**Kick-off memo: gait trainer**

Rehabilitation clinics want to get paralysed patients stepping early, without three therapists holding the legs. We will build them a lower limb rehabilitation exoskeleton with driven hips and knees, on a mobile lifting stand that one attendant steers. Plan on 60 a year.

**Wearer**
- Up to 100 kg, all of it hanging from the machine; 1.55 to 1.85 m tall; 340 to 380 mm across the hips.
- Boards from a stool, with the hip joints 620 mm above the floor.
- First steps in the air, soles 50 mm clear. Then walks on the floor, with up to 500 N on the feet and the machine carrying the rest while the pelvis rises and falls 20 mm a step.

**Motion**
- Hip from 15° back to 90° forward, knee from straight to 90°, at 120°/s, with a limp leg.

**Loads**
- 500 N on a footplate, 500 N on a wearer's hand grip, 300 N on an attendant's grip, 150 N on the tablet's tray.

**Surroundings**
- Indoor level floors. Passes a bed door 1.2 m wide and 2.0 m high, and parks in 1.5 m of length.
- 600 mm clear at floor level from the front, for stool and feet.
- At most 130 kg without the wearer.
- At least 25 mm for fingers between the wearer's handrails and the moving legs (ISO 13854).
- One hour's session on 25.2 V lithium packs, like our other products. With the power gone, the attendant must still be able to lower the wearer.

**Money and making**
- Aim for 20,000 euros in parts and material per machine.
- We are a small builder of rehabilitation equipment with job-shop metalwork. There is no money for steel moulds, and two fitters do all the assembly.

The designer's answer:

**Where the wearer hangs**

The door decides the layout. A 1.85 m wearer with his soles 50 mm up, standing on shoes and footplates, has his head at about 1.94 m. An overhead gantry would have 60 mm left for beam and sling under a 2.0 m lintel. So I carry him at the pelvis, from a column behind his back, with a carriage that runs inside it. The column can then be one fixed piece, 1.56 m high, with no telescope.

The base must be open in front, so it is a U: two side beams and one cross beam under the column. The hips sit 670 mm ahead of the column's front face, or 690 at the deepest setting. The front castors pivot at 885 and touch the floor at 855 in their worst position, so with his legs down the wearer's weight lies 165 mm inside them.

The column feels 1000 N at 806 mm from the uprights' centre, 806 N m. Two 60 x 40 x 3 tubes share it at about 48 MPa. Each arm, a 70 x 20 x 2.5 tube, sees 1000 N x 727 mm / 2 = 364 N m at the carriage, about 59 MPa. Steel is cheap and stiff here. The guide blocks stand 350 mm apart, so the wearer alone puts about 1150 N on each of the four.

**Letting him walk while he hangs**

A step lifts the pelvis 20 mm in about half a second, or 40 mm/s. A worm-driven 24 V actuator that holds itself does 20 mm/s, so a rigid lift would alternately drop him and hoist him. A counterweight for wearer and carriage would weigh some 150 kg, more than the whole machine may. I put springs between actuator and carriage instead.

Two coil springs, 5 mm wire on a 33 mm mean diameter with 17.5 turns, give 9.9 N/mm each. Fitted 75 mm short of their free length they carry about 1500 N, which is the wearer and the carriage with its legs. The float is 60 mm, and at its top 300 N remains. Lowering the lift 1 mm puts 20 N more on the feet. With 250 N as the mean, a 20 mm rise and fall takes the feet from 50 to 450 N. A damper steadies the carriage; its 2 N s/mm adds up to 126 N in mid-rise, out of step with the springs, which makes 14 to 486 N, and inertia eases that. If the leg drives let go with 500 N on the feet, the wearer sinks 25 mm onto the springs, so the joints need no brakes.

The stroke is 570 mm. It takes the hip axis from 516 to 1086 mm with 100 kg hanging. Empty, the springs hold the carriage about 50 mm higher, so boarding starts from 566.

**One drive, four times**

A heavy wearer's leg is about 16 kg and the machine's leg 8 kg. With their centre 0.4 m below the hip, 28° of flexion asks 24 x 9.81 x 0.4 x sin 28° = 44 N m. A 68 mm frameless motor gives 0.6 N m continuously and 1.5 at peak. Through a 100:1 strain wave gear at 70% that is 42 and 105 N m, and 2500 rpm becomes 150°/s. The end of a swing is just over the rating for a moment, and under half the peak. Straight out at 90° the leg asks 94 N m. The hip's peak is put at 100, which on estimated weights doesn't show that the drive can lift it there, and it can't hold it for long.

A screw actuator along the thigh loses. On a 50 mm crank, 100 N m at the ends of a 105° swing needs 3.3 kN, and its body takes the length that I need for adjustment.

The knee could live with less, but I use the same drive there and limit its peak to 70 N m. One limb plate, one set of housings and one driver board then serve all four joints, 240 sets a year instead of two kinds of 120. The cost aim and two fitters make that choice.

The foot stands 78 mm inside the link's face, so 500 N on it tilts the joint by about 42 N m. One crossed roller bearing, 70 x 86 x 8, takes this. The limb plate is 7075 with a ring and ribs left standing, 16 mm deep, from the drive to the slide's guide. The gear wants its wave generator within 0.02 mm of its axis, so I ask for each housing's seats to be turned in one chucking. Spigots have 0.01 mm of play and must be turned to suit the bore they enter.

**Fitting different bodies**

Thigh and shank are telescopes with a spring pin every 10 mm and thumb or set screws against play: 370 to 480 and 340 to 490 mm. The hips move from 302 to 402 mm between pads, and 20 mm fore and aft. The wearer sits in two leg loops that hang on the hip blocks, so his weight stays out of the leg drives and the waist belt. The ankle is passive, with two die springs and 15° each way; a motor there would add mass where swinging it costs most.

**Making sixty a year**

The frame is sawn S355 tube and laser-cut plate, welded. The rail seats and block pads are milled after welding, since the weld pulls them. Column shells are 1 mm sheet, bent. Links, slides and most pelvis pieces are milled aluminium: 7075 for the slender links, slides and hip arms, 6061 for the stouter hip blocks and pelvis beam. The limb covers come in four shapes at 60 each, so I print them in nylon. The back unit's case is a large, plain hood, so it is vacuum-formed ABS over one simple tool, with 3° of draft. Castors, profile rails, actuator, gears, motors, bearings and packs are bought.

**Cables and stopping**

Each leg's 8.5 mm bus plugs in under the back unit, passes the hip near its axis and crosses the knee in a free loop. A leg unplugs there from outside, but the nut of its cable clip lies inside the back case, which must come off before the leg does. The lift has its own battery in the column's side housing, so it lowers when the main pack is flat. With no power at all, a key through the rear shell winds it down. Two stop buttons, one for the wearer and one for the attendant, lie in series on two channels and drop the relays of legs and lift.

**Putting it together**

The base is bolted and dowelled first, then the spine, rails, carriage and actuator. The springs go in with the carriage propped at the top of its float, then the shells close. The pelvis follows. The four drives are built on their plates at the bench, joined into legs and hung from the side. Cuffs, handrails, belt and back case come last.

**Against the brief**

- 100 kg hanging: tubes and arms met; with all 1500 N of the springs at the hips, the sums above give 72 and 89 MPa of S355's 355. The 10 mm dock plate I estimate at 140 MPa hanging and 300 in a drop from the float's top; to be tested, with the hip keepers and leg loops.
- Wearer's size: met. Hip to insole spans 782 to 1042 mm against some 850 to 1010 in shoes (0.53 of the height and 30 mm), hips 302 to 402 against 340 to 380.
- Boarding at 620 mm: met, 566. Soles 50 mm clear: about 60 for 1.85 m with the foot level, but 5° of droop takes 10, so the foot's weight on the ankle springs has to be worked out; at the longest setting only 28.
- 500 N on the feet and 20 mm of rise and fall: met, 486 N at most.
- Joint range: met for each joint alone, hip -25° to 105°, knee 0 to 105°. Under an upright thigh a tall wearer's knee reaches 90° too: at the rearmost setting the column stands 650 mm behind the hips against the sole's 578, or 609 with the foot pointed by the ankle's 15°. That sets the arms' length; 150 mm less would leave 500, and his heel would meet the column first. Missed with the thigh 15° back as well: the sole's toe then reaches about 716 mm, and room for it would make the machine at least 1.55 m long, so I ask the buyer whether 90° under an upright thigh will do. The thigh buckle touches the soft belt from about 75° of hip flexion, so the belt's lower edge must be cut back there for the 90° asked, and past about 19° of extension the thigh cuff presses into the sacral foam. Speed: 150°/s by the gear ratio against 120; with a limp leg it isn't shown, and the torque to lift and speed up the heaviest leg must be worked out, then tested.
- Footplate, 500 N: met for a single load, about 125 MPa at its screws where 7075 yields near 500; each step repeats it, so fatigue at the countersinks is still to be worked out. Wearer's grip, 500 N at its tip: about 131 MPa in the 32 x 3 rail of 304, which yields near 205; to be tested. A grip that people lean on wants 1.5 times, and a 2.5 mm wall, at about 150 MPa, would give under 1.4. Attendant's grip, 300 N: about 133 MPa, also to be tested. The arms carry the rails forward, so these run 830 mm back from their outriggers; 120 mm less would take the grips out of his reach. Tray, 150 N: met in the plate, 67 MPa, or 176 if only the clamp's 54 mm of width bears, of 6061's 240 or more; the clamp's hold on the round rail is to be tested.
- Door and parking: met, 1.02 m wide with both brake pedals swung out, 1.64 m high with the lift up, 1.48 m long. One attendant's steering of some 220 kg on four swivel castors is to be tested.
- Front opening: met, 665 mm between castors swung inward.
- Mass: my budget is 106 kg and the pieces add up nearer 121; inside 130 either way, to be weighed.
- Fingers at the rails: met, 39 mm at the widest hips. Low down, at the widest hips and shortest shank, the shank cover passes the side beam with a bare 25 mm, to be measured with the leg pushed outward. That is why the stop slots in the pelvis slides end at 402 mm between the pads: at 422 about 15 mm would be left, too tight for an attendant's fingers. If the leg gives, they must end at 382, which still takes 380 mm hips.
- One hour: open until the gait's mean current is worked out, then to be tested. 11.4 Ah allows 11 A on average, against 28 A with all four motors at rating.
- Lowering without power: met by the winding key.
- Parts cost: not costed; a priced parts list must be set against the 20,000 euros before release, and the two fitters' hours against 60 a year. The common drive, printed covers and sawn tube serve it.

One weakness comes with the short base. With the thigh 15° back and the longest shank bent to 90°, the sole's toe reaches about 716 mm back and the column is 670 away, or 650 at the rearmost setting. Only the controller, which is told the leg settings, keeps the heel off it. A wrong setting would drive a numb foot into steel. A guard against that is missed so far: contact edges on the column's front corners must drop the leg relays by themselves, and fit in the 41 mm that the arms leave behind a pointed foot under an upright thigh. At 150°/s the sole covers 30 mm by the knee alone, more with the hip, in the 20 ms that a relay takes, so wherever the longest leg could touch the edges every leg must go slower, whatever its setting; their give and that speed have to be worked out from how far the leg runs on. The model that follows doesn't have the edges, and they hold up its release.

design.py (build123d, millimetres) builds the pieces and their assembly, and ends with product, the parts list, where each made piece names the folder of its shop programs. Its other words: bodies: what moves as one, the first standing still; joins: how the copies of a body hold; joints: a tree, each at 0 in the pose drawn; stops: copies that meet at the end of a range; couples: gears, screws, belts and cables; rolls: how it runs on the floor; springs: their two ends; cables: drawn only; order: each copy with the way it comes from, and how far; show: about six seconds of the product at work; along: threaded on before the wire is fixed; carries: the load of its use; yearly: how many are made in a year; spec: the ratings, loads, sizes and flows of such a product; drives: what moves each axis; tools: tool points with their payload; harnesses: wires and cables with their ends, holds and runs, cut to length; tolerances: datums, sizes and fits that matter, by piece. Part 1 of 4:

FILE: design.py
"""Gait exoskeleton with driven hips and knees, on a mobile lifting column.

X is forward, Y left, Z up; the origin lies on the floor under the column's front face.
Leg pieces are built about their joint: Y runs up the link, Z outward from the link's face.
"""
import math
from collections import defaultdict
from functools import cache
from typing import NamedTuple

from build123d import *


# Base
BEAM_W, BEAM_H, BEAM_WALL, BEAM_L = 90, 70, 2, 1400
BEAM_REAR, BEAM_Y, BEAM_Z = -470, 400, 145
BEAM_TOP, BEAM_BOTTOM = BEAM_Z + BEAM_H / 2, BEAM_Z - BEAM_H / 2
BEAM_VENTS = [(x, z) for x in (120, 965) for z in (-22, 22)]
TUBE_R = 5
CROSS_X, CROSS_WALL, FLANGE_W, FLANGE_T, BEAM_PAD_T = -135, 3, 160, 8, 10
CROSS_HALF = BEAM_Y - BEAM_W / 2 - BEAM_PAD_T - FLANGE_T
FLANGE_BOLTS, FLANGE_DOWELS = [(x, z) for x in (-62, 62) for z in (-21, 21)], [(-30, 0), (30, 0)]
FLANGE_WINDOW = ((-16, 16), (-20, 20))
CASTOR_X, CASTOR_PAD_T, WHEEL_D, TRAIL = (-412, 885), 8, 75, 30
PEDAL_REACH, PEDAL_W = 110, 38  # the attendant's brake pedals stand 49 past the beams' rear ends
CASTOR_H = BEAM_BOTTOM - CASTOR_PAD_T
CASTOR_BOLTS = [(x, y) for x in (-27, 27) for y in (-27, 27)]

# Column
COLUMN_D, COLUMN_W, COLUMN_TOP, SHELL_T, SHELL_R, CAP_T = 180, 290, 1560, 1, 6, 2
SHELL_TOP = COLUMN_TOP - CAP_T
SEAM_X, SEAM_GAP, SHELL_HOLE = -116, 1, 3.8
CORNER_RELIEF_D, CORNER_RELIEF_X = 6, (-160, CROSS_X + BEAM_W / 2 + 1)  # where the shells are cut out for the cross beam
SCREW_X = (SEAM_X - 14, SEAM_X + 14)
SCREW_Z = [226 + 217 * k for k in range(6)]
SLOT_Y, SLOT_W, SLOT_Z = 115, 30, (396, 1170)
CORD_X, CORD_Z = -56, 1312
BOX_X, BOX_W, BOX_Z, BOX_R, CHASSIS_T, POST_L = -114, 78, (695, 1277), 10, 3, 65
BOX_D = CHASSIS_T + POST_L + SHELL_T
POSTS = [(SCREW_X[0], 933), (SCREW_X[1], 933), (SCREW_X[1], 1043)]
KEY_AT = (-126, 1043)
PORT_Z = {"actuator": 905, "sensor": 933, "link": 960, "stop": 985, "handset": 1010}  # cable ways into the column
LIFT_PACK_Z, LIFT_PACK_EARS, EAR_T, LIFT_BOARD_Z = 1188, 76, 3, 785
REAR_STOP = (-85, 1200)  # attendant's stop button
SEAT_T, SEAT_GUSSET_Y, FOOT_T, HEAD_T, FOOT_X = 15, 93, 12, 6, (-176, -30)
FOOT_TOP = BEAM_TOP + SEAT_T + FOOT_T
FOOT_BOLTS = [(x, y) for x in (-158, -48) for y in (-80, -40, 40, 80)]
UPRIGHT_D, UPRIGHT_W, UPRIGHT_WALL = 60, 40, 3
UPRIGHT_Y = COLUMN_W / 2 - SHELL_T - UPRIGHT_W / 2
UPRIGHT_TOP = SHELL_TOP - HEAD_T
CAP_SCREWS = [(x, y) for x in (-160, -44) for y in (-80, 80)]

# Lift: size 20 profile rails (M5 at 60 pitch, blocks M5 x 6 on 32 x 36) and an actuator with 12 mm eyes
GUIDE_Y, GUIDE_Z, GUIDE_L, RAIL_SEAT_T, BLOCK_H = 119, 224, 1000, 8, 30
GUIDE_X = SEAM_X + UPRIGHT_D / 2 + RAIL_SEAT_T
GUIDE_HOLES = [20 + 60 * k for k in range(17)]
RAIL_SHOULDER = (5, 2)  # the datum edge that a rail is pushed against
BLOCK_Z, BLOCK_THREAD, BLOCK_PAD = (700, 1050), 6, (3, 45, 52)
BLOCK_BOLTS = [(y, z) for y in (-16, 16) for z in (-18, 18)]
LIFT_RANGE = (-436, 134)  # ends a finger's room short of the slots' top
EYE_Z, EYE_D, EYE_W, LUG_T, BUFFER_H, WINDER_Z = (226, 1397), 12, 26, 6, 15, 60
LUG_GAP = EYE_W + 1
CLEVIS_GRIP = LUG_GAP + 2 * LUG_T + 0.8
CARRIAGE_X, CARRIAGE_T = GUIDE_X + BLOCK_H + BLOCK_PAD[0], 8
CARRIAGE_Z = (FOOT_TOP + BUFFER_H - LIFT_RANGE[0], UPRIGHT_TOP - BUFFER_H - LIFT_RANGE[1])
BUFFER_X, BUFFER_Y = CARRIAGE_X + CARRIAGE_T / 2, 120
CARRIAGE_CLIP = (45, 880)

# Weight relief: the carriage's shelf rides on two springs, whose cups hang from a yoke on the actuator's rod
# Together they give 20 N/mm: 1500 N as drawn, with 100 kg hanging in the loops, and 300 N at the top of the float.
# Lowering the lift by 1 mm puts 20 N more on the feet. A damper steadies the carriage, and buffers end the float both ways.
FLOAT, HANGER_Y, HANGER_D, HANGER_THREAD, HANGER_SOCKET, YOKE_H, SHELF_T = 60, 46, 12, (8, 20), 20, 32, 8
RELIEF_D, RELIEF_WIRE, RELIEF_COILS, RELIEF_FREE, RELIEF_L = 38, 5, 17.5, 190, 115
RELIEF_PILOT, HANGER_BUSH, BUSH_FLANGE, SPRING_CUP_T = (RELIEF_D - 2 * RELIEF_WIRE - 1, 4), 16, 3, 8
FLOAT_BUFFER_D, FLOAT_BUFFER_BORE, FLOAT_BUFFER_H, SHELF_GUSSET_Y = 22, 11.6, 12, 29
SHELF_Z = EYE_Z[1] - YOKE_H / 2 - FLOAT_BUFFER_H - FLOAT - SHELF_T
RELIEF_Z = SHELF_Z - BUSH_FLANGE - RELIEF_L
HANGER_L, CUP_STEM = EYE_Z[1] - YOKE_H / 2 + HANGER_SOCKET - RELIEF_Z, RELIEF_L - RELIEF_PILOT[1] - FLOAT_BUFFER_H
DAMPER_X, DAMPER_D, DAMPER_SPAN, YOKE_NOSE_T = 43, 20, (-110, 16), 6
# A draw-wire sensor reads the carriage's height; less the actuator's, that is the float, and so the springs' force
SENSOR_X, SENSOR_H, SENSOR_EARS, WIRE_EYE_Z, WIRE_EYE_L = CARRIAGE_X - 1, 46, (-20, 20), CARRIAGE_Z[0] + 70, 16

# Arms and handrails
ARM_Z, ARM_H, ARM_W, ARM_WALL, NOSE_X, DOCK_X = 976, 70, 20, 2.5, 415, 495
ARM_X = CARRIAGE_X + CARRIAGE_T
ARM_GUSSET_D, ARM_GUSSET_L, ARM_GUSSET_TAPER, ARM_GUSSET_TOE = 31, 210, 100, 8
ARM_PORTS, ARM_PORT_D, ARM_VENT_X, NOSE_BOLTS = (-18, 320), 25, 387, (-22, 22)
OUTRIGGER_X, OUTRIGGER, RAIL_FLANGE_T = 448, (50, 25, 2), 6
OUTRIGGER_Y = SLOT_Y + ARM_W / 2 + RAIL_FLANGE_T
RAIL_BOLTS, RAIL_DOWELS = [(x, z) for x in (-18, 18) for z in (-25, 25)], [(0, -24), (0, 24)]
RAIL_Y, RAIL_D, RAIL_WALL, RAIL_BEND, GRIP_D = 390, 32, 3, 64, 42  # 39 for fingers beside the thighs at their widest, ISO 13854
RAIL_X, GRIP_X = (-318, 805), (-305, 720)  # where the bends and the grips begin
FRONT_RISE, FRONT_END, REAR_RISE, REAR_END = 45, 132, 42, 150
TRAY_X, TRAY_Y, TRAY_T, TRAY_CLAMP_X, MAT_T = (-295, 70), (-RAIL_Y - 28, 120 - RAIL_Y), 4, -98, 1
CLAMP_L, CLAMP_W, CLAMP_H = 56, 54, 22
CLAMP_BOLTS = [(x, y) for x in (-20, 20) for y in (-21, 21)]
HANDSET_X = 180
STOP_BOX_X = 535  # patient's stop button

# Pelvis: its pieces are built about the middle of the beam's front face
PELVIS_X, PELVIS_Z, PELVIS_W, PELVIS_H, PELVIS_D, DOCK_T = 535, 1074, 300, 68, 30, 10
BAR_H, BAR_T, PLAY = 44, 16, 0.1
WIDTH_RANGE, WIDTH_STOP_Y, WIDTH_PIN_Y, WIDTH_SCREW_Y, INDEX_PITCH = (-10, 40), 90, 100, 130, 10
SLIDE_T, GLIDE_PAD, GLIDE_PAD_AT = 15, (84, 12, 2), [(58, z) for z in (-13, 13)]
DOCK_BOLTS, DOCK_DOWELS = [(y, z) for y in (-50, 50) for z in (-14, 14)], (-25, 25)
WALL_Z = (BAR_H + PELVIS_H) / 4
BACK_BOLTS = [(s * y, z) for s in (-1, 1) for y in (25, 70, 115, 143) for z in (-WALL_Z, WALL_Z)]
HIP_ARM_Y, HIP_ARM_H, REBATE, HIP_ARM_BOLTS = 180, 56, 5, (-12, 12)
HIP_BLOCK_X, HIP_BLOCK_L, LEVER_X, KEEPER_T, HIP_PAD_T = 644, 72, 6, 6, 13
DEPTH_RANGE, DEPTH_PIN_X = (-20, 20), -44
LOOP_EYE_X, LOOP_BAR_Z = 16, (-54, -42)  # the keeper's bar that a leg loop hangs on
KEEPER_BOLTS = [(x, z) for x in (-26, 26) for z in (-WALL_Z, WALL_Z)]
LINK_HEAD_W, LINK_HEAD_TOP = 52, 18
LINK_HEAD_BOLTS = [(x, z) for x in (-14, 14) for z in (-16, 6)]
BACK_T, FLOOR_T, FLOOR_Z, FLOOR_D, FLOOR_W = 5, 3, -38, 220, 284
CASE_WALL, CASE_DRAFT, CASE_TOP, CASE_NOTCH = 3, math.tan(math.radians(3)), 380, 50
CASE_ROWS = [(FLOOR_Z, 228, 156), (-10, 260, 157), (28, 274, 158), (85, 241, 155), (145, 194, 148), (205, 156, 140),
             (265, 127, 131), (320, 108, 120), (360, 95, 110), (384, 82, 102)]  # height, depth, half width
CREASE_X, CREASE_LEAN, CREASE_HALF = -49, 30, 160  # ahead of a slanting crease the sides step out round the pelvis beam
CASE_BLOCK, CASE_BLOCK_ROWS = 16, (3, 5, 7)
HANDLE_X, HANDLE_PLATE_T, HANDLE_SCREWS = -46, 3, [(0, -72), (0, 72)]
BELT_BOLTS = [(y, z) for y in (-45, 45) for z in (50, 80)]
PACK_X, PACK_EARS = -95, [(x, y) for x in (-25, 25) for y in (-78, 78)]
FLOOR_PORTS = {"right": (-180, -55), "left": (-180, 55), "link": (-190, 15), "stop": (-155, 15)}
FLOOR_CLIP, SWITCH_AT, SOCKET_THREAD, SOCKET_FLANGE, SOCKET_L = (-118, 122), (-180, -20), 16, 3, 12
POWER_BOARD_Z, MAIN_BOARD_Z = 150, 260
SACRAL_Z, SACRAL_H, SACRAL_NOTCH, SACRAL_KNOB = 935, 140, 48, (112, 908)
BELT_Z, BELT_H, BELT_DEPTH, WAIST_STRAP_Z = 1110, 130, 306, (-38, 38)

# Legs
HIP_X, HIP_Z, LINK_Y, THIGH, SHANK = 670, 952, 220, 370, 360
POSE = {"right": (16, 52), "left": (20, 16)}  # flexion of hip and knee
HIP_RANGE, KNEE_RANGE, ANKLE_SWING = (-25, 105), (0, 105), 15  # past 75 degrees the thigh pushes the soft belt up
# The controller is told the settings, checks their sum by the carriage's height as the soles land, and keeps the heel clear of the column
THIGH_RANGE, SHANK_RANGE = (370, 480), (340, 490)
LINK_T, LINK_W, LINK_DISC, SLIDE_TOP = 12, 40, 76, 63
HEAD_R, LIMB_HALF, LIMB_L, NECK_R = 58, 46, 300, 120
PLATE_Z, COVER_TOP, COVER_WALL, RING_D, RING_W, RING_SEAT = (1, 7), 70, 2.5, 56, 2.5, 1.5
COVER_ROWS = [(7, 0, 0), (18, 0, 0), (29, 0.2, 1), (40, 1, 3), (50, 3, 6), (59, 7.5, 10), (65.5, 14, 14), (68.8, 21, 17),
              (COVER_TOP, 28, 19)]  # height, inset all round, further inset at the tip
RIB_TOP, RIB_INSET, RIB_END = 17, 3, -220  # the plate's ring and ribs carry the foot's offset load from the guide to the drive
NECK_BAY, BOARD_BAY, BAY_R = (52, -56), (71, -113), 8.5  # the room between the ribs: width, and where it begins
PLATE_POCKET, PLATE_WEB_Z = (36, (-280, -130)), 3.5
COVER_BOSSES = [(s * x, y, z) for x, y, z in ((39, -64, RIB_TOP), (38, -228, PLATE_Z[1])) for s in (-1, 1)]
VENTS, VENT_Z = [-150 - 10 * k for k in range(6)], 28
GUIDE_SPAN, GUIDE_W, GUIDE_BACK, GLIDE_T = (-280, -100), 64, -20, 0.8
GUIDE_BOLTS = [(x, y) for x in (-26, 26) for y in (-130, -188, -270)]
SLIDE_STOP_Y, PIN_Y = -228, -240
CLAMP_Y = {"thigh": (-160, -215), "shank": (PIN_Y, -255)}
THIGH_CUFF_Y, SHIN_CUFF_Y, CUFF_BOLT_X, CUFF_BOLT_Y, CALF_STRAP_Y = -150, -115, 12, 15, 42
LOOP_Y, LOOP_X = {"thigh": -262, "shank": -97}, 32  # where the knee cable leaves the covers
LOOP_Z = {"thigh": PLATE_Z[1], "shank": RIB_TOP}
BUS_PORT, BUS_D, CORD_D, SENSOR_D, LEAD_D, PORT_D = (27, -80), 8.5, 5.6, 3.5, 2, 12
DRIVER_Y, DRIVER_LIFT = -176, 5

# Drive: size 25 short strain wave gear, 70 x 86 x 8 crossed roller bearing, 68 mm frameless motor
RATIO, FIT = 100, 0.02
# Each housing and the flange has its seats turned in one chucking, and its spigot to suit the bore that it enters.
# With the shaft's run-out the wave generator lies within 0.017 of the gear's axis and the flexspline within 0.01, of the 0.02 allowed.
PILOT_FIT = 0.01
NIP = 0.03  # on the roller bearing's rings: spacer and seat are faced to suit the bearing
FLEX_BOLTS, JOURNAL_K6 = 12, 0.01
ROLLER, ROLLER_Z, SHOULDER_D = (70, 86), (3, 11), (75, 81)
OUTPUT_PILOT, OUTPUT_PCD, FLEX_PCD, FLEX_BORE, FLEX_BOSS, FLEX_Z = 40, 60, 32, 24, 40, (14, 17)
GEAR_D, GEAR_PCD, GEAR_Z, WAVE_HUB_Z = 85, 75, (24, 31), 22
HOUSING_D, HOUSING_PCD, HOUSING_TOP, MOTOR_FLANGE_TOP = 106, 96, 37.5, 41.5
MOTOR_D, MOTOR_PCD, MOTOR_SPIGOT_Z, MOTOR_TOP, END_CAP_TOP = 82, 75, 34.5, 56.5, 59
STATOR_D, ROTOR_BORE, STACK_Z, END_TURNS = 68, 34, (42.5, 50.5), 4
JOURNAL, BEARING_D, BEARING_W, BEARING_Z, SEAL_D, SEAL_Z, PRELOAD_GAP = 12, 21, 5, (36, 51), 18, 32.5, 0.8
SHAFT_END, SHAFT_FLAT, SHAFT_BORE, SHAFT_Z = 10, 4.3, 6, (19.5, 59.5)
FLANGE_NOSE, ROD_D, ROD_SPIGOT, ROD_Z, MAGNET_D, MAGNET_Z = FLEX_Z[1] - 0.5, 5, 4, 8.5, 3, 57.5
ENCODER_Z, ENCODER_PCD = 61.5, 35
STOP_R, STOP_D, STOP_H, STOP_POST_D, STOP_POST_L, STOP_BORE = 50, 16, 9, 12, 10.5, 5.1
GUARD_R, GUARD_T, GUARD_WALL = 61, 3.5, 2
STOP_LEAD = math.degrees(math.asin((LINK_W + STOP_D) / 2 / STOP_R))
STOP_ANGLES = {"thigh": (HIP_RANGE[0] - STOP_LEAD, HIP_RANGE[1] + STOP_LEAD),
               "shank": (STOP_LEAD - KNEE_RANGE[0], -KNEE_RANGE[1] - STOP_LEAD)}  # forward from the top of the limb

# Ankle and foot
ANKLE_W, ANKLE_SPAN, ANKLE_PIN, ANKLE_BUSH, CHEEK_T = 56, (-26, 52), 10, 12, 16
ANKLE_BOLTS, ANKLE_CLIP_Y = [(s * x, y) for x, y in ((5.5, 36), (22.5, -19)) for s in (-1, 1)], 19
STIRRUP_T, STIRRUP_W, STIRRUP_BOLTS = 12, 24, (-53, -68)
THRUST_WASHER, WASHER_PROUD = (26, 44, 1.5), 0.5
WASHER_SEATS = (-7, -7 - STIRRUP_T - 2 * (THRUST_WASHER[2] + PLAY))  # in the slide and in the cheek
POCKET_FLOORS = [z + s * (THRUST_WASHER[2] - WASHER_PROUD) for z, s in zip(WASHER_SEATS, (-1, 1))]
STIRRUP_Z = (sum(WASHER_SEATS) - STIRRUP_T) / 2
ANKLE_GRIP = LINK_T + CHEEK_T + 0.3
SPRING_X, SPRING_SPAN, SPRING_D, SPRING_FREE = 16, (2, 47), 8, 50  # 0.38 N m a degree, 18% of the free length at the stop
CHANNEL_FLOORS = [sum(WASHER_SEATS) / 2 + s * (SPRING_D + 1) / 2 for s in (1, -1)]
SOLE_DROP, FOOT_IN, FOOT_W, FOOTPLATE_T, SOLE_T, INSOLE_T = 78, 78, 110, 6, 4, 3
HEEL_X, BALL_X, TOE_R, TOE_SPRING, TOE_L = -3, 116, 100, 16, 52
FOOT_BLOCK, FOOT_GROOVE, FOOT_BLOCK_BOLTS = (48, 32, 16), 10, [(-17, 2), (17, 2)]
CUP_HALF, CUP_WALL, CUP_FRONT, FOOT_STRAP_X, FOOT_RIVETS = 53, 3, 108, 75, [(-17, 15), (17, 15)]
CUP_SCREWS = [(HEEL_X - 44, 0), *[(x, y) for x in (0, 98) for y in (-44, 44)]]
CUP_FLOOR, INSOLE_W, INSOLE_LEAD_X = 3, 94, 32

# Boards: width, length and screw holes
PCB_T, ENCODER_T, ENCODER_D, STANDOFF_L = 1.6, 1, 44, 10
DRIVER_BOARD = (62, 120, [(x, y) for x in (-27, 27) for y in (-55, 55)])
POWER_BOARD = (150, 100, [(x, y) for x in (-70, 0, 70) for y in (-45, 45)])
POWER_FUSES = {"F1": (-9, -9), "F2": (53.8, -8), "F3": (-62.2, -8)}
MAIN_BOARD = (90, 60, [(x, y) for x in (-40, 40) for y in (-25, 25)])
LIFT_BOARD = (66, 160, [(x, y) for x in (-28, 28) for y in (-75, 20, 75)])

# Plugs: the net on each pin
BUS_PINS, SENSOR_PINS = "+24V +24V CANH DRIVES_ON GND GND CANL +24VL", "+3V3 CARRIAGE GND"
MAIN_PINS = "+24VL GND CANH CANL CLOSE_A CLOSE_B V_BATT V_MID_R V_MID_L V_SAFE_A V_SAFE_B"
MOTOR_PINS, THERMISTOR_PINS, INSOLE_PINS = "U V W", "TEMP GND", "+3V3 HEEL BALL"
ENCODER_PINS = "+3V3 GND SCK MISO MOSI CS_ROTOR CS_JOINT LAMP"
PATIENT_STOP_PINS, ATTENDANT_STOP_PINS = "LOOP STOP_A LOOP STOP_B", "STOP_A SAFE_A STOP_B SAFE_B"
LINK_PINS, HANDSET_PINS, ACTUATOR_PINS = ATTENDANT_STOP_PINS + " CANH CANL LOOP GND", "+3V3 UP DOWN", "+3V3 HEIGHT - MOTOR_A GND MOTOR_B"

# ISO metric threads: pitch, tap drill, clearance hole
THREAD = {2.5: (0.45, 2.05, 2.9), 3: (0.5, 2.5, 3.4), 4: (0.7, 3.3, 4.5), 5: (0.8, 4.2, 5.5), 6: (1, 5, 6.6),
          8: (1.25, 6.8, 9), 10: (1.5, 8.5, 11)}
RIVET_HOLE, STANDOFF_HOLE, STUD_HOLE, CLINCH_HOLE, INDEX_HOLE, STOP_DOWEL = 4.2, 4.2, 4, 8.7, 4.3, 5
WEBBING_T, LAYER_GAP, BUCKLE_GAP, SEWN_END = 2, 0.2, 30, 75  # BUCKLE_GAP: from bar to bar
PRESS, SLIP = 0.02, 0.03  # an m6 dowel's holes are reamed under size in the piece that holds it, and over size in the other
DOWEL_POSITION, FLANK_PLACE = 0.05, 0.02  # the zone of the dock's dowel holes; plus or minus on each flank of pelvis slide and groove

X, Y, Z, O = Vector(1, 0, 0), Vector(0, 1, 0), Vector(0, 0, 1), Vector(0, 0, 0)
CUT, SIDES = Mode.SUBTRACT, {"right": -1, "left": 1}
UP, DOWN = (Align.CENTER, Align.CENTER, Align.MIN), (Align.CENTER, Align.CENTER, Align.MAX)


# ---------------------------------------------------------------- Features
def at(point, out=Z, across=None):
    """A place whose Z points along out."""
    return Plane(origin=point, x_dir=across, z_dir=out).location


def polar(radius, angle):
    return radius * math.cos(math.radians(angle)), radius * math.sin(math.radians(angle))


def circle_of(count, pcd, z, first=0.0):
    return [(*polar(pcd / 2, first + 360 * k / count), z) for k in range(count)]


def block(xs, ys, zs, mode=Mode.ADD):
    with Locations((min(xs), min(ys), min(zs))):
        Box(*(max(v) - min(v) for v in (xs, ys, zs)), align=Align.MIN, mode=mode)


def bosses(points, out, d, height):
    with Locations(*[at(p, out) for p in points]):
        Cylinder(d / 2, height, align=UP)


def holes(points, out, d, depth):
    """Holes into a face that looks along out."""
    with Locations(*[at(p, out) for p in points]):
        Cylinder(d / 2, depth, align=DOWN, mode=CUT)


def clearance(points, out, m, depth):
    holes(points, out, THREAD[m][2], depth)


def blind_threads(points, out, m, depth):
    pitch, core, _ = THREAD[m]
    holes(points, out, m, depth)
    holes(points, out, core, depth + 2.5 * pitch)


def counterbored(points, out, m, depth, sink=0.5):
    clearance(points, out, m, depth)
    holes(points, out, 1.9 * m, m + sink)


def countersunk(points, out, m, depth):
    """For ISO 10642 heads."""
    clearance(points, out, m, depth)
    with Locations(*[at(p, out) for p in points]):
        Cone(m / 2, 1.12 * m, 0.62 * m, align=DOWN, mode=CUT)


def turned(*corners):
    """Revolves an outline of (diameter, z) about Z."""
    with BuildSketch(Plane.XZ) as outline:
        Polygon(*[(d / 2, z) for d, z in corners], align=None)
    revolve(outline.sketch, Axis.Z)


def lead_ins(part, rims, size=0.3):
    """Chamfers the round edges given as (diameter, z)."""
    rounds = part.edges().filter_by(GeomType.CIRCLE)
    chamfer([e for e in rounds for d, z in rims if abs(2 * e.radius - d) < 0.1 and (e.arc_center - Z * z).length < 0.01], size)


def pad(us, vs, radius=0.0, mode=Mode.ADD):
    """A rectangle in the current sketch."""
    with Locations((sum(us) / 2, sum(vs) / 2)):
        if radius:
            RectangleRounded(max(us) - min(us), max(vs) - min(vs), radius, mode=mode)
        else:
            Rectangle(max(us) - min(us), max(vs) - min(vs), mode=mode)


def outline_of(*corners, mode=Mode.ADD):
    """A polygon in the current sketch, whichever way round its corners run."""
    area = sum(a[0] * b[1] - b[0] * a[1] for a, b in zip(corners, corners[1:] + corners[:1]))
    Polygon(*(corners if area > 0 else corners[::-1]), align=None, mode=mode)


def both_sides(*half):
    return [*half, *[(-u, v) for u, v in half[::-1]]]


def span(size, middle=0.0):
    return middle - size / 2, middle + size / 2


def slab(plane, us, vs, thickness, radius=0.0, mode=Mode.ADD):
    with BuildSketch(plane) as outline:
        pad(us, vs, radius)
    extrude(outline.sketch, thickness, mode=mode)


def box_tube(plane, width, height, wall, length, radius=TUBE_R):
    with BuildSketch(plane) as section:
        RectangleRounded(width, height, radius)
        RectangleRounded(width - 2 * wall, height - 2 * wall, radius - wall, mode=CUT)
    extrude(section.sketch, length)


class Strip(NamedTuple):
    """A bent section in XY: flats and (inner radius, angle) bends along one face, with the material to its left."""
    start: tuple
    heading: float
    t: float
    steps: tuple

    def side(self, offset):
        """Each flat's two and each bend's three points, offset into the material."""
        point, way = Vector(*self.start), X.rotate(Axis.Z, self.heading)
        point += Z.cross(way) * offset
        for step in self.steps:
            if isinstance(step, tuple):
                radius, angle = step
                centre = point + Z.cross(way) * (radius + self.t - offset if angle > 0 else -radius - offset)
                run = [centre + (point - centre).rotate(Axis.Z, angle * k / 2) for k in range(3)]
                way = way.rotate(Axis.Z, angle)
            else:
                run = [point, point + way * step]
            point = run[-1]
            yield run

    def doubled(self, first, last):
        """The strap with its ends folded round a buckle's bars and led back along its outer face for these lengths."""
        t, (along, aside) = self.t, polar(1, 35)
        slope = (t * (3 * along - 1) - LAYER_GAP) / aside

        def back(steps, length):
            led = [(t, -215), slope, (t, 35)] if length else []
            for step in (steps[0] - 3 * t * aside - slope * along, *steps[1:]):
                if length <= 0:
                    break
                if isinstance(step, tuple):
                    radius = step[0] + t + LAYER_GAP
                    led.append((radius, -min(step[1], round(math.degrees(length / radius)))))
                    length -= radius * math.radians(step[1])
                else:
                    led.append(min(step, length))
                    length -= step
            return led

        lead = back(self.steps, first)[::-1]
        heading = self.heading - sum(step[1] for step in lead if isinstance(step, tuple))
        start = Vector(self.start) - sum((run[-1] - run[0] for run in Strip((0, 0), heading, t, lead).side(0)), O)
        return Strip((start.X, start.Y), heading, t, (*lead, *self.steps, *back(self.steps[::-1], last)))


def bent(strip, zs, mode=Mode.ADD):
    """Extrudes a bent section between two heights."""
    near, far = list(strip.side(0)), list(strip.side(strip.t))
    with BuildSketch(Plane.XY.offset(zs[0])) as section:
        with BuildLine():
            for run in near + far:
                (Line if len(run) == 2 else ThreePointArc)(*run)
            Line(near[0][0], far[0][0])
            Line(near[-1][-1], far[-1][-1])
        make_face()
    extrude(section.sketch, zs[1] - zs[0], dir=Z, mode=mode)


def mirrored(piece, plane):
    with BuildPart() as p:
        add(piece.mirror(plane))
    return p.part


def clip_reach(d):
    """From a P-clip's screw to its cable."""
    return d / 2 + 6


# ---------------------------------------------------------------- Base
def make_side_beam():
    with BuildPart() as p:
        box_tube(Plane.YZ, BEAM_W, BEAM_H, BEAM_WALL, BEAM_L)
        holes([(x, -BEAM_W / 2, z) for x, z in BEAM_VENTS], -Y, 5, BEAM_WALL)
    return p.part


def make_cross_beam():
    with BuildPart() as p:
        box_tube(Plane.XZ.offset(-CROSS_HALF), BEAM_W, BEAM_H, CROSS_WALL, 2 * CROSS_HALF)
        holes([(0, 0, -BEAM_H / 2)], -Z, 5, CROSS_WALL)  # vent
    return p.part


def make_beam_pad():
    with BuildPart() as p:
        slab(Plane.XY, span(FLANGE_W), span(BEAM_H - 2 * TUBE_R), BEAM_PAD_T, 5)
        slab(Plane.XY, *FLANGE_WINDOW, BEAM_PAD_T, 8, CUT)
        holes(FLANGE_BOLTS, -Z, 8, BEAM_PAD_T)
        holes(FLANGE_DOWELS, -Z, 10 + SLIP, BEAM_PAD_T)
    return p.part


def make_beam_flange():
    with BuildPart() as p:
        slab(Plane.XY, span(FLANGE_W), span(BEAM_H + 4), FLANGE_T, 5)
        slab(Plane.XY, *FLANGE_WINDOW, FLANGE_T, 8, CUT)
        clearance(FLANGE_BOLTS, -Z, 8, FLANGE_T)
        holes(FLANGE_DOWELS, -Z, 10 - PRESS, FLANGE_T)  # the dowels carry the column's moment
    return p.part


def make_castor_pad():
    with BuildPart() as p:
        slab(Plane.XY, span(76), span(76), CASTOR_PAD_T, 6)
        holes(CASTOR_BOLTS, -Z, 6, CASTOR_PAD_T)
        holes([O], -Z, 44, CASTOR_PAD_T)
    return p.part


def make_column_seat():
    with BuildPart() as p:
        with BuildSketch():
            pad(FOOT_X, span(200), 6)
            pad(span(80, sum(FOOT_X) / 2), span(150), 12, CUT)
        extrude(amount=SEAT_T)
        holes(FOOT_BOLTS, -Z, 10, SEAT_T)
    return p.part


def make_seat_gusset():
    """Carries the seat's overhang down the cross beam's front wall"""
    reach, drop = FOOT_X[1] - CROSS_X - BEAM_W / 2 - 6, BEAM_H - TUBE_R
    with BuildPart() as p:
        with BuildSketch(Plane.XZ):
            outline_of((0, -6), (6, 0), (reach, 0), (reach, -8), (8, -drop), (0, -drop))
        extrude(amount=FLANGE_T / 2, both=True)
    return p.part


def make_tube_plug():
    """Its ribs are over size, and drawn as the tube squeezes them"""
    inside = (span(BEAM_W - 2 * BEAM_WALL), span(BEAM_H - 2 * BEAM_WALL))
    with BuildPart() as p:
        slab(Plane.XY, span(BEAM_W), span(BEAM_H), 3, TUBE_R)
        slab(Plane.XY, span(BEAM_W - 8), span(BEAM_H - 8), -16, 2)
        for z in (-4, -8, -12):
            slab(Plane.XY.offset(z), *inside, -2, TUBE_R - BEAM_WALL)
        slab(Plane.XY, span(BEAM_W - 13), span(BEAM_H - 13), -16, 2, CUT)
    return p.part


def make_castor_plate():
    with BuildPart() as p:
        slab(Plane.XY, span(72), span(72), -3, 7)
        bosses([O], -Z, 54, 10)
        clearance(CASTOR_BOLTS, Z, 6, 3)
        bosses([O], -Z, 12, 18)
        bosses([Z * -18], -Z, 20, 3)
    return p.part


def make_castor_fork():
    axle = WHEEL_D / 2 - CASTOR_H
    with BuildPart() as p:
        with BuildSketch(Plane.XZ):
            outline_of((20, -16), (-22, -16), (-TRAIL - 10, axle), (-TRAIL + 7, axle - 7), (14, -32))
            with Locations((-TRAIL, axle)):
                Circle(10.5)
        extrude(amount=19, both=True)
        block((-60, 40), span(32), (-18, -100), CUT)
        bosses([Z * -10], -Z, 58, 8)
        holes([O], Z, 12.1, 18)
        bosses([(-TRAIL, -21, axle)], Y, 8, 42)
    return p.part


def make_brake_castor_fork():
    with BuildPart() as p:
        add(make_castor_fork())
        with BuildSketch(Plane.XZ):
            outline_of((-20, -13), (-58, -18), (-74, -25), (-PEDAL_REACH, -25), (-PEDAL_REACH, -29), (-73, -29), (-57, -22), (-20, -17))
        extrude(amount=PEDAL_W / 2, both=True)
        fillet(p.edges().filter_by(Axis.Z).group_by(Axis.X)[0], 8)
    return p.part


def make_castor_wheel():
    with BuildPart() as p:
        Cylinder(WHEEL_D / 2, 26)
        fillet(p.edges().filter_by(GeomType.CIRCLE), 7)
        for s in (-1, 1):
            holes([Z * 13 * s], Z * s, 52, 4)
        Cylinder(11, 31.6)
        Cylinder(4.05, 32, mode=CUT)
    return p.part


# ---------------------------------------------------------------- Column; heights along its long pieces count from the floor
def spine_outline():
    """Of foot and head: the rear corners are cut back to the uprights"""
    half = COLUMN_W / 2 - SHELL_T - 0.5
    with BuildSketch() as s:
        outline_of(*[(x, y) for y, x in both_sides((92, FOOT_X[0]), (half, SEAM_X - UPRIGHT_D / 2 - 6), (half, FOOT_X[1]))])
        fillet(s.vertices(), 8)
    return s.sketch


def make_column_foot():
    with BuildPart() as p:
        with BuildSketch():
            add(spine_outline())
            for s in (-1, 1):
                pad(span(66, sum(FOOT_X) / 2), (32 * s, 90 * s), 12, CUT)
        extrude(amount=FOOT_T)
        clearance(FOOT_BOLTS, -Z, 10, FOOT_T)
        holes([(BUFFER_X, y) for y in span(2 * BUFFER_Y)], -Z, 6, FOOT_T)
        holes([(SENSOR_X, y) for y in SENSOR_EARS], -Z, 4, FOOT_T)
    return p.part


def make_column_head():
    with BuildPart() as p:
        with BuildSketch():
            add(spine_outline())
            pad(span(90, sum(FOOT_X) / 2), span(170), 12, CUT)
        extrude(amount=HEAD_T)
        holes(CAP_SCREWS, -Z, 4, HEAD_T)
        holes([(BUFFER_X, 0)], -Z, 6, HEAD_T)
    return p.part


def make_upright():
    """The cables pass the outer wall's wide holes free, between grommets in the inner wall and in the chassis."""
    with BuildPart() as p:
        box_tube(Plane.XY.offset(FOOT_TOP), UPRIGHT_D, UPRIGHT_W, UPRIGHT_WALL, UPRIGHT_TOP - FOOT_TOP)
        for s, port in ((-1, 20), (1, PORT_D)):
            holes([(x - SEAM_X, s * UPRIGHT_W / 2, z) for x in SCREW_X for z in SCREW_Z], Y * s, 3, UPRIGHT_WALL)
            holes([(0, s * UPRIGHT_W / 2, z) for z in PORT_Z.values()], Y * s, port, UPRIGHT_WALL)
        holes([(x - SEAM_X, -UPRIGHT_W / 2, z) for x, z in POSTS], -Y, 3, UPRIGHT_WALL)
    return p.part


def make_rail_seat():
    with BuildPart() as p:
        block((-RAIL_SEAT_T, 0), span(20), (0, GUIDE_L))
        block((-RAIL_SEAT_T, RAIL_SHOULDER[1]), (10, 10 + RAIL_SHOULDER[0]), (0, GUIDE_L))
        holes([Z * z for z in GUIDE_HOLES], X, 5, RAIL_SEAT_T)
    return p.part


def make_foot_lug():
    with BuildPart() as p:
        with BuildSketch():
            Circle(18)
            pad((0, EYE_Z[0] - FOOT_TOP), span(36))
        extrude(amount=LUG_T / 2, both=True)
        Hole(EYE_D / 2 + 0.1)
    return p.part


def channel(start, heading, leg, width, t, radius):
    outer = radius + t
    return Strip(start, heading, t, (leg - outer, (radius, 90), width - 2 * outer, (radius, 90), leg - outer))


FRONT_SHELL = channel((SEAM_X + SEAM_GAP / 2, -COLUMN_W / 2), 0, -SEAM_X - SEAM_GAP / 2, COLUMN_W, SHELL_T, SHELL_R)
REAR_SHELL = channel((SEAM_X - SEAM_GAP / 2, COLUMN_W / 2), 180, COLUMN_D + SEAM_X - SEAM_GAP / 2, COLUMN_W, SHELL_T, SHELL_R)
BOX_FLATS = [size - 2 * (BOX_R + SHELL_T) for size in (BOX_W, BOX_Z[1] - BOX_Z[0])]
SIDE_HOUSING = Strip((0.25, 0), 0, SHELL_T, (BOX_FLATS[0] / 2 - 0.25, (BOX_R, 90), BOX_FLATS[1], (BOX_R, 90), BOX_FLATS[0], (BOX_R, 90),
                                            BOX_FLATS[1], (BOX_R, 90), BOX_FLATS[0] / 2 - 0.25))  # its seam lies underneath


def shell_holes(x, relief):
    for s in (-1, 1):
        holes([(relief, s * COLUMN_W / 2, BEAM_TOP + 1)], Y * s, CORNER_RELIEF_D, SHELL_T)
        holes([(x, s * COLUMN_W / 2, z) for z in SCREW_Z], Y * s, SHELL_HOLE, SHELL_T)
    holes([(u, -COLUMN_W / 2, z) for u, z in POSTS if u == x], -Y, SHELL_HOLE, SHELL_T)
    holes([(SEAM_X, -COLUMN_W / 2, z) for z in PORT_Z.values()], -Y, 20, SHELL_T)


def make_front_shell():
    with BuildPart() as p:
        bent(FRONT_SHELL, (BEAM_BOTTOM, SHELL_TOP))
        with BuildSketch(Plane.YZ):
            with Locations(*[(y, sum(SLOT_Z) / 2) for y in span(2 * SLOT_Y)]):
                SlotOverall(SLOT_Z[1] - SLOT_Z[0], SLOT_W, rotation=90)
        extrude(amount=-SHELL_T, mode=CUT)
        block(span(BEAM_W + 2, CROSS_X), span(COLUMN_W), (BEAM_BOTTOM, BEAM_TOP + 1), CUT)
        shell_holes(SCREW_X[1], CORNER_RELIEF_X[1])
        holes([(CORD_X, -COLUMN_W / 2, CORD_Z)], -Y, 18, SHELL_T)
    return p.part


def make_rear_shell():
    with BuildPart() as p:
        bent(REAR_SHELL, (BEAM_TOP + 1, SHELL_TOP))
        shell_holes(SCREW_X[0], CORNER_RELIEF_X[0])
        holes([(-COLUMN_D, *REAR_STOP)], -X, 22.3, SHELL_T)  # IEC 60947-5-1 panel hole
        holes([(-COLUMN_D, 0, EYE_Z[0] + WINDER_Z)], -X, 11, SHELL_T)  # for the key that lowers the lift without power
    return p.part


def make_column_cap():
    with BuildPart() as p:
        slab(Plane.XY, (-COLUMN_D, 0), span(COLUMN_W), CAP_T, SHELL_R + SHELL_T)
        clearance(CAP_SCREWS, -Z, 4, CAP_T)
    return p.part


CHASSIS_SCREWS = [(x, z) for x in SCREW_X for z in SCREW_Z if BOX_Z[0] < z < BOX_Z[1]]


def make_side_chassis():
    with BuildPart() as p:
        slab(Plane.XZ, span(BOX_W - 4, BOX_X), (BOX_Z[0] + 2, BOX_Z[1] - 2), CHASSIS_T, BOX_R - 1)
        clearance([(x, 0, z) for x, z in CHASSIS_SCREWS + POSTS], Y, 3, CHASSIS_T)
        holes([(SEAM_X, 0, z) for z in PORT_Z.values()], Y, PORT_D, CHASSIS_T)
        holes([(BOX_X + x, 0, LIFT_BOARD_Z + z) for x, z in LIFT_BOARD[2]], Y, STANDOFF_HOLE, CHASSIS_T)
        holes([(BOX_X, 0, z) for z in span(2 * LIFT_PACK_EARS, LIFT_PACK_Z)], Y, STUD_HOLE, CHASSIS_T)
    return p.part


def make_side_housing():
    """Y is up from its bottom, Z out from the column."""
    with BuildPart() as p:
        bent(SIDE_HOUSING, (0, BOX_D - SHELL_T))
        holes([(-BOX_W / 2, LIFT_PACK_Z - BOX_Z[0], CHASSIS_T + 20)], -X, 14, SHELL_T)  # for the charger's plug
    return p.part


def make_housing_end():
    with BuildPart() as p:
        slab(Plane.XY, span(BOX_W, BOX_X), BOX_Z, SHELL_T, BOX_R + SHELL_T)
        holes(POSTS, -Z, SHELL_HOLE, SHELL_T)
        holes([KEY_AT], -Z, 12.2, SHELL_T)
    return p.part


def make_guide_rail():
    with BuildPart() as p:
        block((0, 17.5), span(20), (0, GUIDE_L))
        for s in (-1, 1):
            block((7, 12), (7.5 * s, 10 * s), (0, GUIDE_L), CUT)
        holes([(17.5, 0, z) for z in GUIDE_HOLES], X, 6, 17.5)
        holes([(17.5, 0, z) for z in GUIDE_HOLES], X, 9.5, 8.5)
    return p.part


def make_guide_block():
    with BuildPart() as p:
        block((4.6, BLOCK_H), span(44), span(50.5))
        block((4.6, BLOCK_H - 1), span(43), span(77.5))
        block((0, 17.55), span(15.1), span(80), CUT)
        for xs in ((0, 7.05), (11.95, 17.55)):
            block(xs, span(20.1), span(80), CUT)
        holes([(BLOCK_H, y, z) for y, z in BLOCK_BOLTS], X, 5, BLOCK_THREAD)
    return p.part


ACTUATOR_TUBE = 700
ACTUATOR_ROD = EYE_Z[1] - EYE_Z[0] + LIFT_RANGE[0] - 30


def actuator_eye(plane, neck):
    with BuildSketch(plane) as eye:
        Circle(15)
        pad(span(30), (0, neck))
        Circle(EYE_D / 2 + FIT, mode=CUT)
    extrude(eye.sketch, EYE_W / 2, both=True)


def make_actuator_case():
    with BuildPart() as p:
        slab(Plane.XY.offset(24), span(76), (-40, 44), 70, 16)
        bosses([(0, -64, 30)], Z, 56, 150)  # motor
        bosses([Z * 24], Z, 46, ACTUATOR_TUBE - 24)
        holes([Z * ACTUATOR_TUBE], Z, 30.1, ACTUATOR_TUBE - 30)
        holes([(-38, 0, WINDER_Z)], -X, 7, 8)  # a hexagon socket for winding by hand
        actuator_eye(Plane.XZ, 24)
    return p.part


def make_actuator_rod():
    """It is fast on the spindle's nut, so it pushes and pulls."""
    with BuildPart() as p:
        bosses([Z * -24], -Z, 30, ACTUATOR_ROD - 24)
        actuator_eye(Plane.YZ, -24)
    return p.part


def make_clevis_pin():
    grip = CLEVIS_GRIP
    with BuildPart() as p:
        turned((0, 3), (18, 3), (18, 0), (EYE_D, 0), (EYE_D, -grip), (9, -grip), (9, -grip - 1.15), (EYE_D, -grip - 1.15),
               (EYE_D, -grip - 4), (0, -grip - 4))
        lead_ins(p, [(EYE_D, -grip - 4), (18, 3)], 0.8)
    return p.part


def make_buffer():
    with BuildPart() as p:
        turned((0, -6), (6, -6), (6, 0), (20, 0), (18, BUFFER_H), (0, BUFFER_H))
    return p.part


def make_housing_post():
    with BuildPart() as p:
        with BuildSketch():
            RegularPolygon(3, 6, major_radius=False)
        extrude(amount=POST_L)
        bosses([O], -Z, 3, 8)
        holes([Z * POST_L], Z, 3, 10)
    return p.part


def make_lift_battery():
    with BuildPart() as p:
        slab(Plane.XY, span(68), span(136), 40, 6)
        slab(Plane.XY, span(20), span(2 * LIFT_PACK_EARS + 14), EAR_T, 4)
        clearance([Y * y for y in span(2 * LIFT_PACK_EARS)], -Z, 4, EAR_T)
        holes([(-34, 0, 20)], -X, 6, 9)  # charging socket
    return p.part


def make_key_switch():
    with BuildPart() as p:
        turned((0, -24), (12, -24), (12, 0), (16, 0), (14, 4), (0, 4))
        slab(Plane.YZ.offset(-1.5), span(14), (3, 20), 3, 4)
    return p.part


def make_panel_nut(d):
    with BuildPart() as p:
        with BuildSketch():
            RegularPolygon(d / 2 + 2, 6, major_radius=False)
            Circle(d / 2, mode=CUT)
        extrude(amount=3)
    return p.part


def mushroom(z):
    turned((0, z), (29, z), (29, z + 8), (20, z + 8), (20, z + 15), (38, z + 17), (38, z + 24), (26, z + 29), (0, z + 30))


def make_stop_button():
    with BuildPart() as p:
        mushroom(0)
        bosses([O], -Z, 22, 12)
        block(span(15), span(15), (-30, -12))
    return p.part


# ---------------------------------------------------------------- Weight relief
def make_yoke():
    """About the actuator's upper eye. The damper's rod is fixed in its nose."""
    half, top = LUG_GAP / 2 + LUG_T, YOKE_H / 2
    hangers = [(0, y, -top) for y in span(2 * HANGER_Y)]
    with BuildPart() as p:
        with BuildSketch() as s:
            outline_of(*[(x, y) for y, x in both_sides((26, -half), (HANGER_Y + 12, -11), (HANGER_Y + 12, 11), (8, DAMPER_X + 9))])
            fillet(s.vertices(), 8)
            pad(span(LUG_GAP), span(44), 6.5, CUT)
        extrude(amount=top, both=True)
        block((half, 2 * DAMPER_X), span(4 * HANGER_Y), (-top, top - YOKE_NOSE_T), CUT)
        holes([X * -half], -X, EYE_D + PLAY, 2 * half)
        holes(hangers, -Z, HANGER_D + PLAY, HANGER_SOCKET)
        clearance(hangers, -Z, 8, YOKE_H)
        clearance([(DAMPER_X, 0, top)], Z, 5, YOKE_NOSE_T)
    return p.part


def make_spring_shelf():
    """About the actuator's axis; the actuator goes into its fork from behind."""
    rim, root = RELIEF_D / 2, CARRIAGE_X - SEAM_X
    with BuildPart() as p:
        with BuildSketch() as s:
            outline_of(*[(x, y) for y, x in both_sides((HANGER_Y + rim, -rim), (HANGER_Y + rim, 12), (36, 46), (36, root))])
            fillet(s.vertices().filter_by_position(Axis.X, -rim, 46), 14)
            with Locations((-rim, 0)):
                SlotCenterToCenter(2 * rim, 51, mode=CUT)
        extrude(amount=SHELF_T)
        holes([Y * y for y in span(2 * HANGER_Y)], -Z, HANGER_BUSH, SHELF_T)
        holes([X * DAMPER_X], -Z, DAMPER_D + 0.5, SHELF_T)
    return p.part


def make_shelf_gusset():
    with BuildPart() as p:
        with BuildSketch(Plane.XZ):
            outline_of((0, -6), (-6, 0), (-52, 0), (-52, -8), (-8, -56), (0, -56))
        extrude(amount=LUG_T / 2, both=True)
    return p.part


def make_hanger():
    with BuildPart() as p:
        bosses([O], Z, HANGER_D, HANGER_L)
        lead_ins(p, [(HANGER_D, 0), (HANGER_D, HANGER_L)], 0.5)
        blind_threads([O], -Z, *HANGER_THREAD)
        blind_threads([Z * HANGER_L], Z, *HANGER_THREAD)
    return p.part


def make_hanger_bush():
    """Under the shelf; its flange is the spring's upper seat."""
    (pilot, length), bore, seat, top = RELIEF_PILOT, HANGER_D + 2 * PLAY, HANGER_BUSH + 4 * PRESS, SHELF_T - 0.5
    low = -BUSH_FLANGE - length
    with BuildPart() as p:
        turned((bore, low), (pilot, low), (pilot, -BUSH_FLANGE), (RELIEF_D, -BUSH_FLANGE), (RELIEF_D, 0), (seat, 0), (seat, top), (bore, top))
        lead_ins(p, [(seat, top), (pilot, low)], 0.5)
    return p.part


def make_spring_cup():
    """Its stem carries the lower buffer, which holds the carriage if a spring breaks."""
    (pilot, length), bore, hole = RELIEF_PILOT, HANGER_D + 2 * PLAY, THREAD[8][2]
    with BuildPart() as p:
        turned((hole, -SPRING_CUP_T), (RELIEF_D, -SPRING_CUP_T), (RELIEF_D, 0), (pilot, 0), (pilot, length), (FLOAT_BUFFER_D, length),
               (FLOAT_BUFFER_D, CUP_STEM), (bore, CUP_STEM), (bore, 0), (hole, 0))
        lead_ins(p, [(pilot, length), (FLOAT_BUFFER_D, CUP_STEM), (RELIEF_D, -SPRING_CUP_T)], 0.5)
    return p.part


def make_relief_spring():
    return ring(RELIEF_D - 2 * RELIEF_WIRE, RELIEF_D, (0, RELIEF_L))


def make_float_buffer():
    return ring(FLOAT_BUFFER_BORE, FLOAT_BUFFER_D, (0, FLOAT_BUFFER_H))


def make_damper_body():
    with BuildPart() as p:
        bosses([Z * DAMPER_SPAN[0]], Z, DAMPER_D, DAMPER_SPAN[1] - DAMPER_SPAN[0])
        holes([Z * DAMPER_SPAN[1]], Z, 8.05, FLOAT + 40)
    return p.part


def make_damper_rod():
    """From its shoulder."""
    with BuildPart() as p:
        bosses([O], -Z, 8, 2 * FLOAT + 5)
        bosses([O], Z, 5, YOKE_NOSE_T + 8)
    return p.part

def make_height_sensor():
    with BuildPart() as p:
        slab(Plane.XY, span(30), span(30), SENSOR_H - 6, 4)
        slab(Plane.XY, span(14), span(2 * SENSOR_EARS[1] + 10), 2, 4)
        bosses([O], Z, 8, SENSOR_H)
        clearance([Y * y for y in SENSOR_EARS], -Z, 4, 2)
    return p.part


def make_wire_eye():
    with BuildPart() as p:
        slab(Plane.XY, (-4, WIRE_EYE_L), span(8), 2, 3)
        clearance([O], -Z, 3, 2)
    return p.part


# ---------------------------------------------------------------- Carriage and handrails
def make_carriage_plate():
    half, (bottom, top), shoulder = GUIDE_Y + 23, CARRIAGE_Z, BLOCK_Z[1] + 36
    with BuildPart() as p:
        with BuildSketch(Plane.YZ) as s:
            outline_of(*both_sides((70, bottom + 60), (95, bottom), (half, bottom), (half, shoulder), (44, shoulder + 34),
                                   (40, SHELF_Z + 20), (14, top)))
            pad(span(176), (bottom + 95, 860), mode=CUT)
            pad(span(176), (900, 1020), mode=CUT)
            fillet(s.vertices(), 10)
            pad(span(16), (BLOCK_Z[1], SHELF_Z - 20), 7, CUT)
        extrude(amount=CARRIAGE_T)
        clearance([(0, s * GUIDE_Y + y, row + z) for s in (-1, 1) for row in BLOCK_Z for y, z in BLOCK_BOLTS], -X, 5, CARRIAGE_T)
        holes([(0, *CARRIAGE_CLIP), Z * WIRE_EYE_Z], -X, 3, CARRIAGE_T)
    return p.part


def make_block_pad():
    """The four are faced in one plane on the welded carriage"""
    t, width, length = BLOCK_PAD
    with BuildPart() as p:
        block((-t, 0), span(width), span(length))
        clearance([(0, y, z) for y, z in BLOCK_BOLTS], X, 5, t)
    return p.part


def make_carriage_rib():
    """Stiffens the tongue that carries the spring shelf"""
    with BuildPart() as p:
        with BuildSketch(Plane.XZ):
            outline_of((0, 1030), (30, 1040), (30, SHELF_Z - 40), (10, SHELF_Z + 20), (0, SHELF_Z + 20))
        extrude(amount=LUG_T / 2, both=True)
    return p.part


def make_arm_gusset():
    """Stiffens the carriage plate from the arm down to the lower guide block"""
    with BuildPart() as p:
        with BuildSketch(Plane.XZ):
            outline_of((0, 0), (ARM_GUSSET_D, 0), (ARM_GUSSET_D, ARM_GUSSET_TAPER - ARM_GUSSET_L),
                       (ARM_GUSSET_TOE, -ARM_GUSSET_L), (0, -ARM_GUSSET_L))
        extrude(amount=CARRIAGE_T / 2, both=True)
    return p.part


def make_arm():
    with BuildPart() as p:
        box_tube(Plane.YZ.offset(ARM_X), ARM_W, ARM_H, ARM_WALL, NOSE_X - ARM_X, 4)
        holes([(x, ARM_W / 2, 0) for x in ARM_PORTS], Y, ARM_PORT_D, ARM_WALL)  # cable way
        holes([(ARM_VENT_X, -ARM_W / 2, 0)], -Y, 5, ARM_WALL)
    return p.part


def make_arm_nose():
    with BuildPart() as p:
        block((NOSE_X - OUTRIGGER_X, DOCK_X - OUTRIGGER_X), span(ARM_W), span(ARM_H))
        holes([(x, ARM_W / 2, z) for x, z in RAIL_BOLTS], Y, 6, ARM_W)
        holes([(x, ARM_W / 2, z) for x, z in RAIL_DOWELS], Y, 8 + SLIP, ARM_W)
        blind_threads([(DOCK_X - OUTRIGGER_X, 0, z) for z in NOSE_BOLTS], X, 8, 18)
    return p.part


def make_rail_flange():
    with BuildPart() as p:
        slab(Plane.XY, span(64), span(ARM_H), RAIL_FLANGE_T, 6)
        clearance(RAIL_BOLTS, -Z, 6, RAIL_FLANGE_T)
        holes(RAIL_DOWELS, -Z, 8 - PRESS, RAIL_FLANGE_T)
        holes([O], -Z, 8, RAIL_FLANGE_T)  # vent
    return p.part


def make_outrigger():
    with BuildPart() as p:
        box_tube(Plane.XZ.offset(10.5), *OUTRIGGER, RAIL_Y - OUTRIGGER_Y - 10.5, 4)
        holes([X * OUTRIGGER[0]], X, RAIL_D, 2 * OUTRIGGER[0])
    return p.part


def rail_end(corner, way, toward, angle, end):
    """In a BuildLine: a bend from the rail's straight, and its end."""
    centre = corner + toward * RAIL_BEND
    arc = [centre - toward * c + way * s for c, s in (polar(RAIL_BEND, angle * k / 2) for k in range(3))]
    along, aside = polar(end, angle)
    ThreePointArc(*arc)
    Line(arc[2], arc[2] + way * along + toward * aside)


def make_handrail_right():
    with BuildPart() as p:
        with BuildLine() as path:
            Line(X * RAIL_X[0], X * RAIL_X[1])
            rail_end(X * RAIL_X[1], X, Z, FRONT_RISE, FRONT_END)
            rail_end(X * RAIL_X[0], -X, Vector(0, *polar(1, REAR_RISE)), 90, REAR_END)
        line = path.wire()
        with BuildSketch(Plane(line @ 0, z_dir=line % 0)):
            Circle(RAIL_D / 2)
            Circle(RAIL_D / 2 - RAIL_WALL, mode=CUT)
        sweep(path=line)
    return p.part


def make_handrail_left():
    return mirrored(make_handrail_right(), Plane.XZ)


def grip(straight, angle, end):
    with BuildPart() as p:
        for d, tip, mode in ((GRIP_D, 6, Mode.ADD), (RAIL_D, 0, CUT)):
            with BuildLine() as path:
                Line(X * -straight, O)
                rail_end(O, X, Z, angle, end + tip)
            with BuildSketch(Plane.YZ.offset(-straight)):
                Circle(d / 2)
            sweep(path=path.wire(), mode=mode)
            if tip:
                fillet(p.faces().filter_by(GeomType.PLANE).sort_by(Axis.Z)[-1].edges(), 8)
    return p.part


def make_front_grip():
    return grip(RAIL_X[1] - GRIP_X[1], FRONT_RISE, FRONT_END)


def make_rear_grip():
    return grip(GRIP_X[0] - RAIL_X[0], 90, REAR_END)


def make_rail_clamp():
    """One half; the halves stand 1 apart, so that the screws squeeze the rail."""
    with BuildPart() as p:
        with BuildSketch(Plane.YZ) as s:
            pad(span(CLAMP_W), (0.5, CLAMP_H))
            fillet(s.vertices().group_by(Axis.Y)[-1], 2)
            Circle(RAIL_D / 2, mode=CUT)
        extrude(amount=CLAMP_L / 2, both=True)
        clearance(CLAMP_BOLTS, -Z, 4, CLAMP_H)
    return p.part


def make_tray():
    with BuildPart() as p:
        slab(Plane.XY, [x - TRAY_CLAMP_X for x in TRAY_X], [y + RAIL_Y for y in TRAY_Y], TRAY_T, 14)
        countersunk([(x, y, TRAY_T) for x, y in CLAMP_BOLTS], Z, 4, TRAY_T)
    return p.part


def make_tray_mat():
    """Keeps the tablet from sliding"""
    with BuildPart() as p:
        slab(Plane.XY, span(TRAY_X[1] - TRAY_X[0] - 8, sum(TRAY_X) / 2 - TRAY_CLAMP_X), span(TRAY_Y[1] - TRAY_Y[0] - 2, sum(TRAY_Y) / 2 + RAIL_Y), MAT_T, 12)
        holes(CLAMP_BOLTS, -Z, 7, MAT_T)
    return p.part


def make_tablet():
    with BuildPart() as p:
        slab(Plane.XY, span(196), span(112), 8, 10)
        fillet(p.edges().group_by(Axis.Z)[0], 3)
        slab(Plane.XY.offset(8), span(176), span(102), -0.3, 2, CUT)
    return p.part


def make_handset():
    """About the rail that it hooks on."""
    face = RAIL_D / 2
    with BuildPart() as p:
        with BuildSketch(Plane.XZ.offset(-face)) as s:
            outline_of(*both_sides((24, -104), (29, 0), (27, 66)))
            fillet(s.vertices(), 12)
        extrude(amount=-22)
        fillet(p.edges().group_by(Axis.Y)[-1], 6)
        with BuildSketch(Plane.YZ):
            Circle(face + 3)
            Circle(face, mode=CUT)
            pad(span(50), (-30, -6), mode=CUT)
        extrude(amount=10, both=True)
        bosses([(0, face, z) for z in (-48, -78)], -Y, 22, 1.5)  # up and down
    return p.part


def make_stop_box():
    with BuildPart() as p:
        slab(Plane.XY, span(64), span(CLAMP_W), 40, 6)
        mushroom(40)
        holes(CLAMP_BOLTS, -Z, 4, 9)
    return p.part


# ---------------------------------------------------------------- Pelvis and back unit
NOSE_SCREWS = [(s * SLOT_Y, ARM_Z + z - PELVIS_Z) for s in (-1, 1) for z in NOSE_BOLTS]
SACRAL_SCREWS = [(s * SACRAL_KNOB[0], SACRAL_KNOB[1] - PELVIS_Z) for s in (-1, 1)]
GROOVE_W = SLIDE_T + 3 * FIT  # in the hip arm, for the slide's end


def make_dock_plate():
    with BuildPart() as p:
        with BuildSketch(Plane.YZ) as s:
            outline_of(*both_sides((70, -135), (92, -184), (135, -184), (135, -60), (80, -52), (68, PELVIS_H / 2)))
            fillet(s.vertices(), 10)
        extrude(amount=-DOCK_T)
        countersunk([(0, y, z) for y, z in NOSE_SCREWS], X, 8, DOCK_T)
        clearance([(0, y, z) for y, z in DOCK_BOLTS], X, 8, DOCK_T)
        clearance([(0, y, z) for y, z in SACRAL_SCREWS], X, 6, DOCK_T)
        holes([Y * y for y in DOCK_DOWELS], X, 8 + SLIP, DOCK_T)
    return p.part
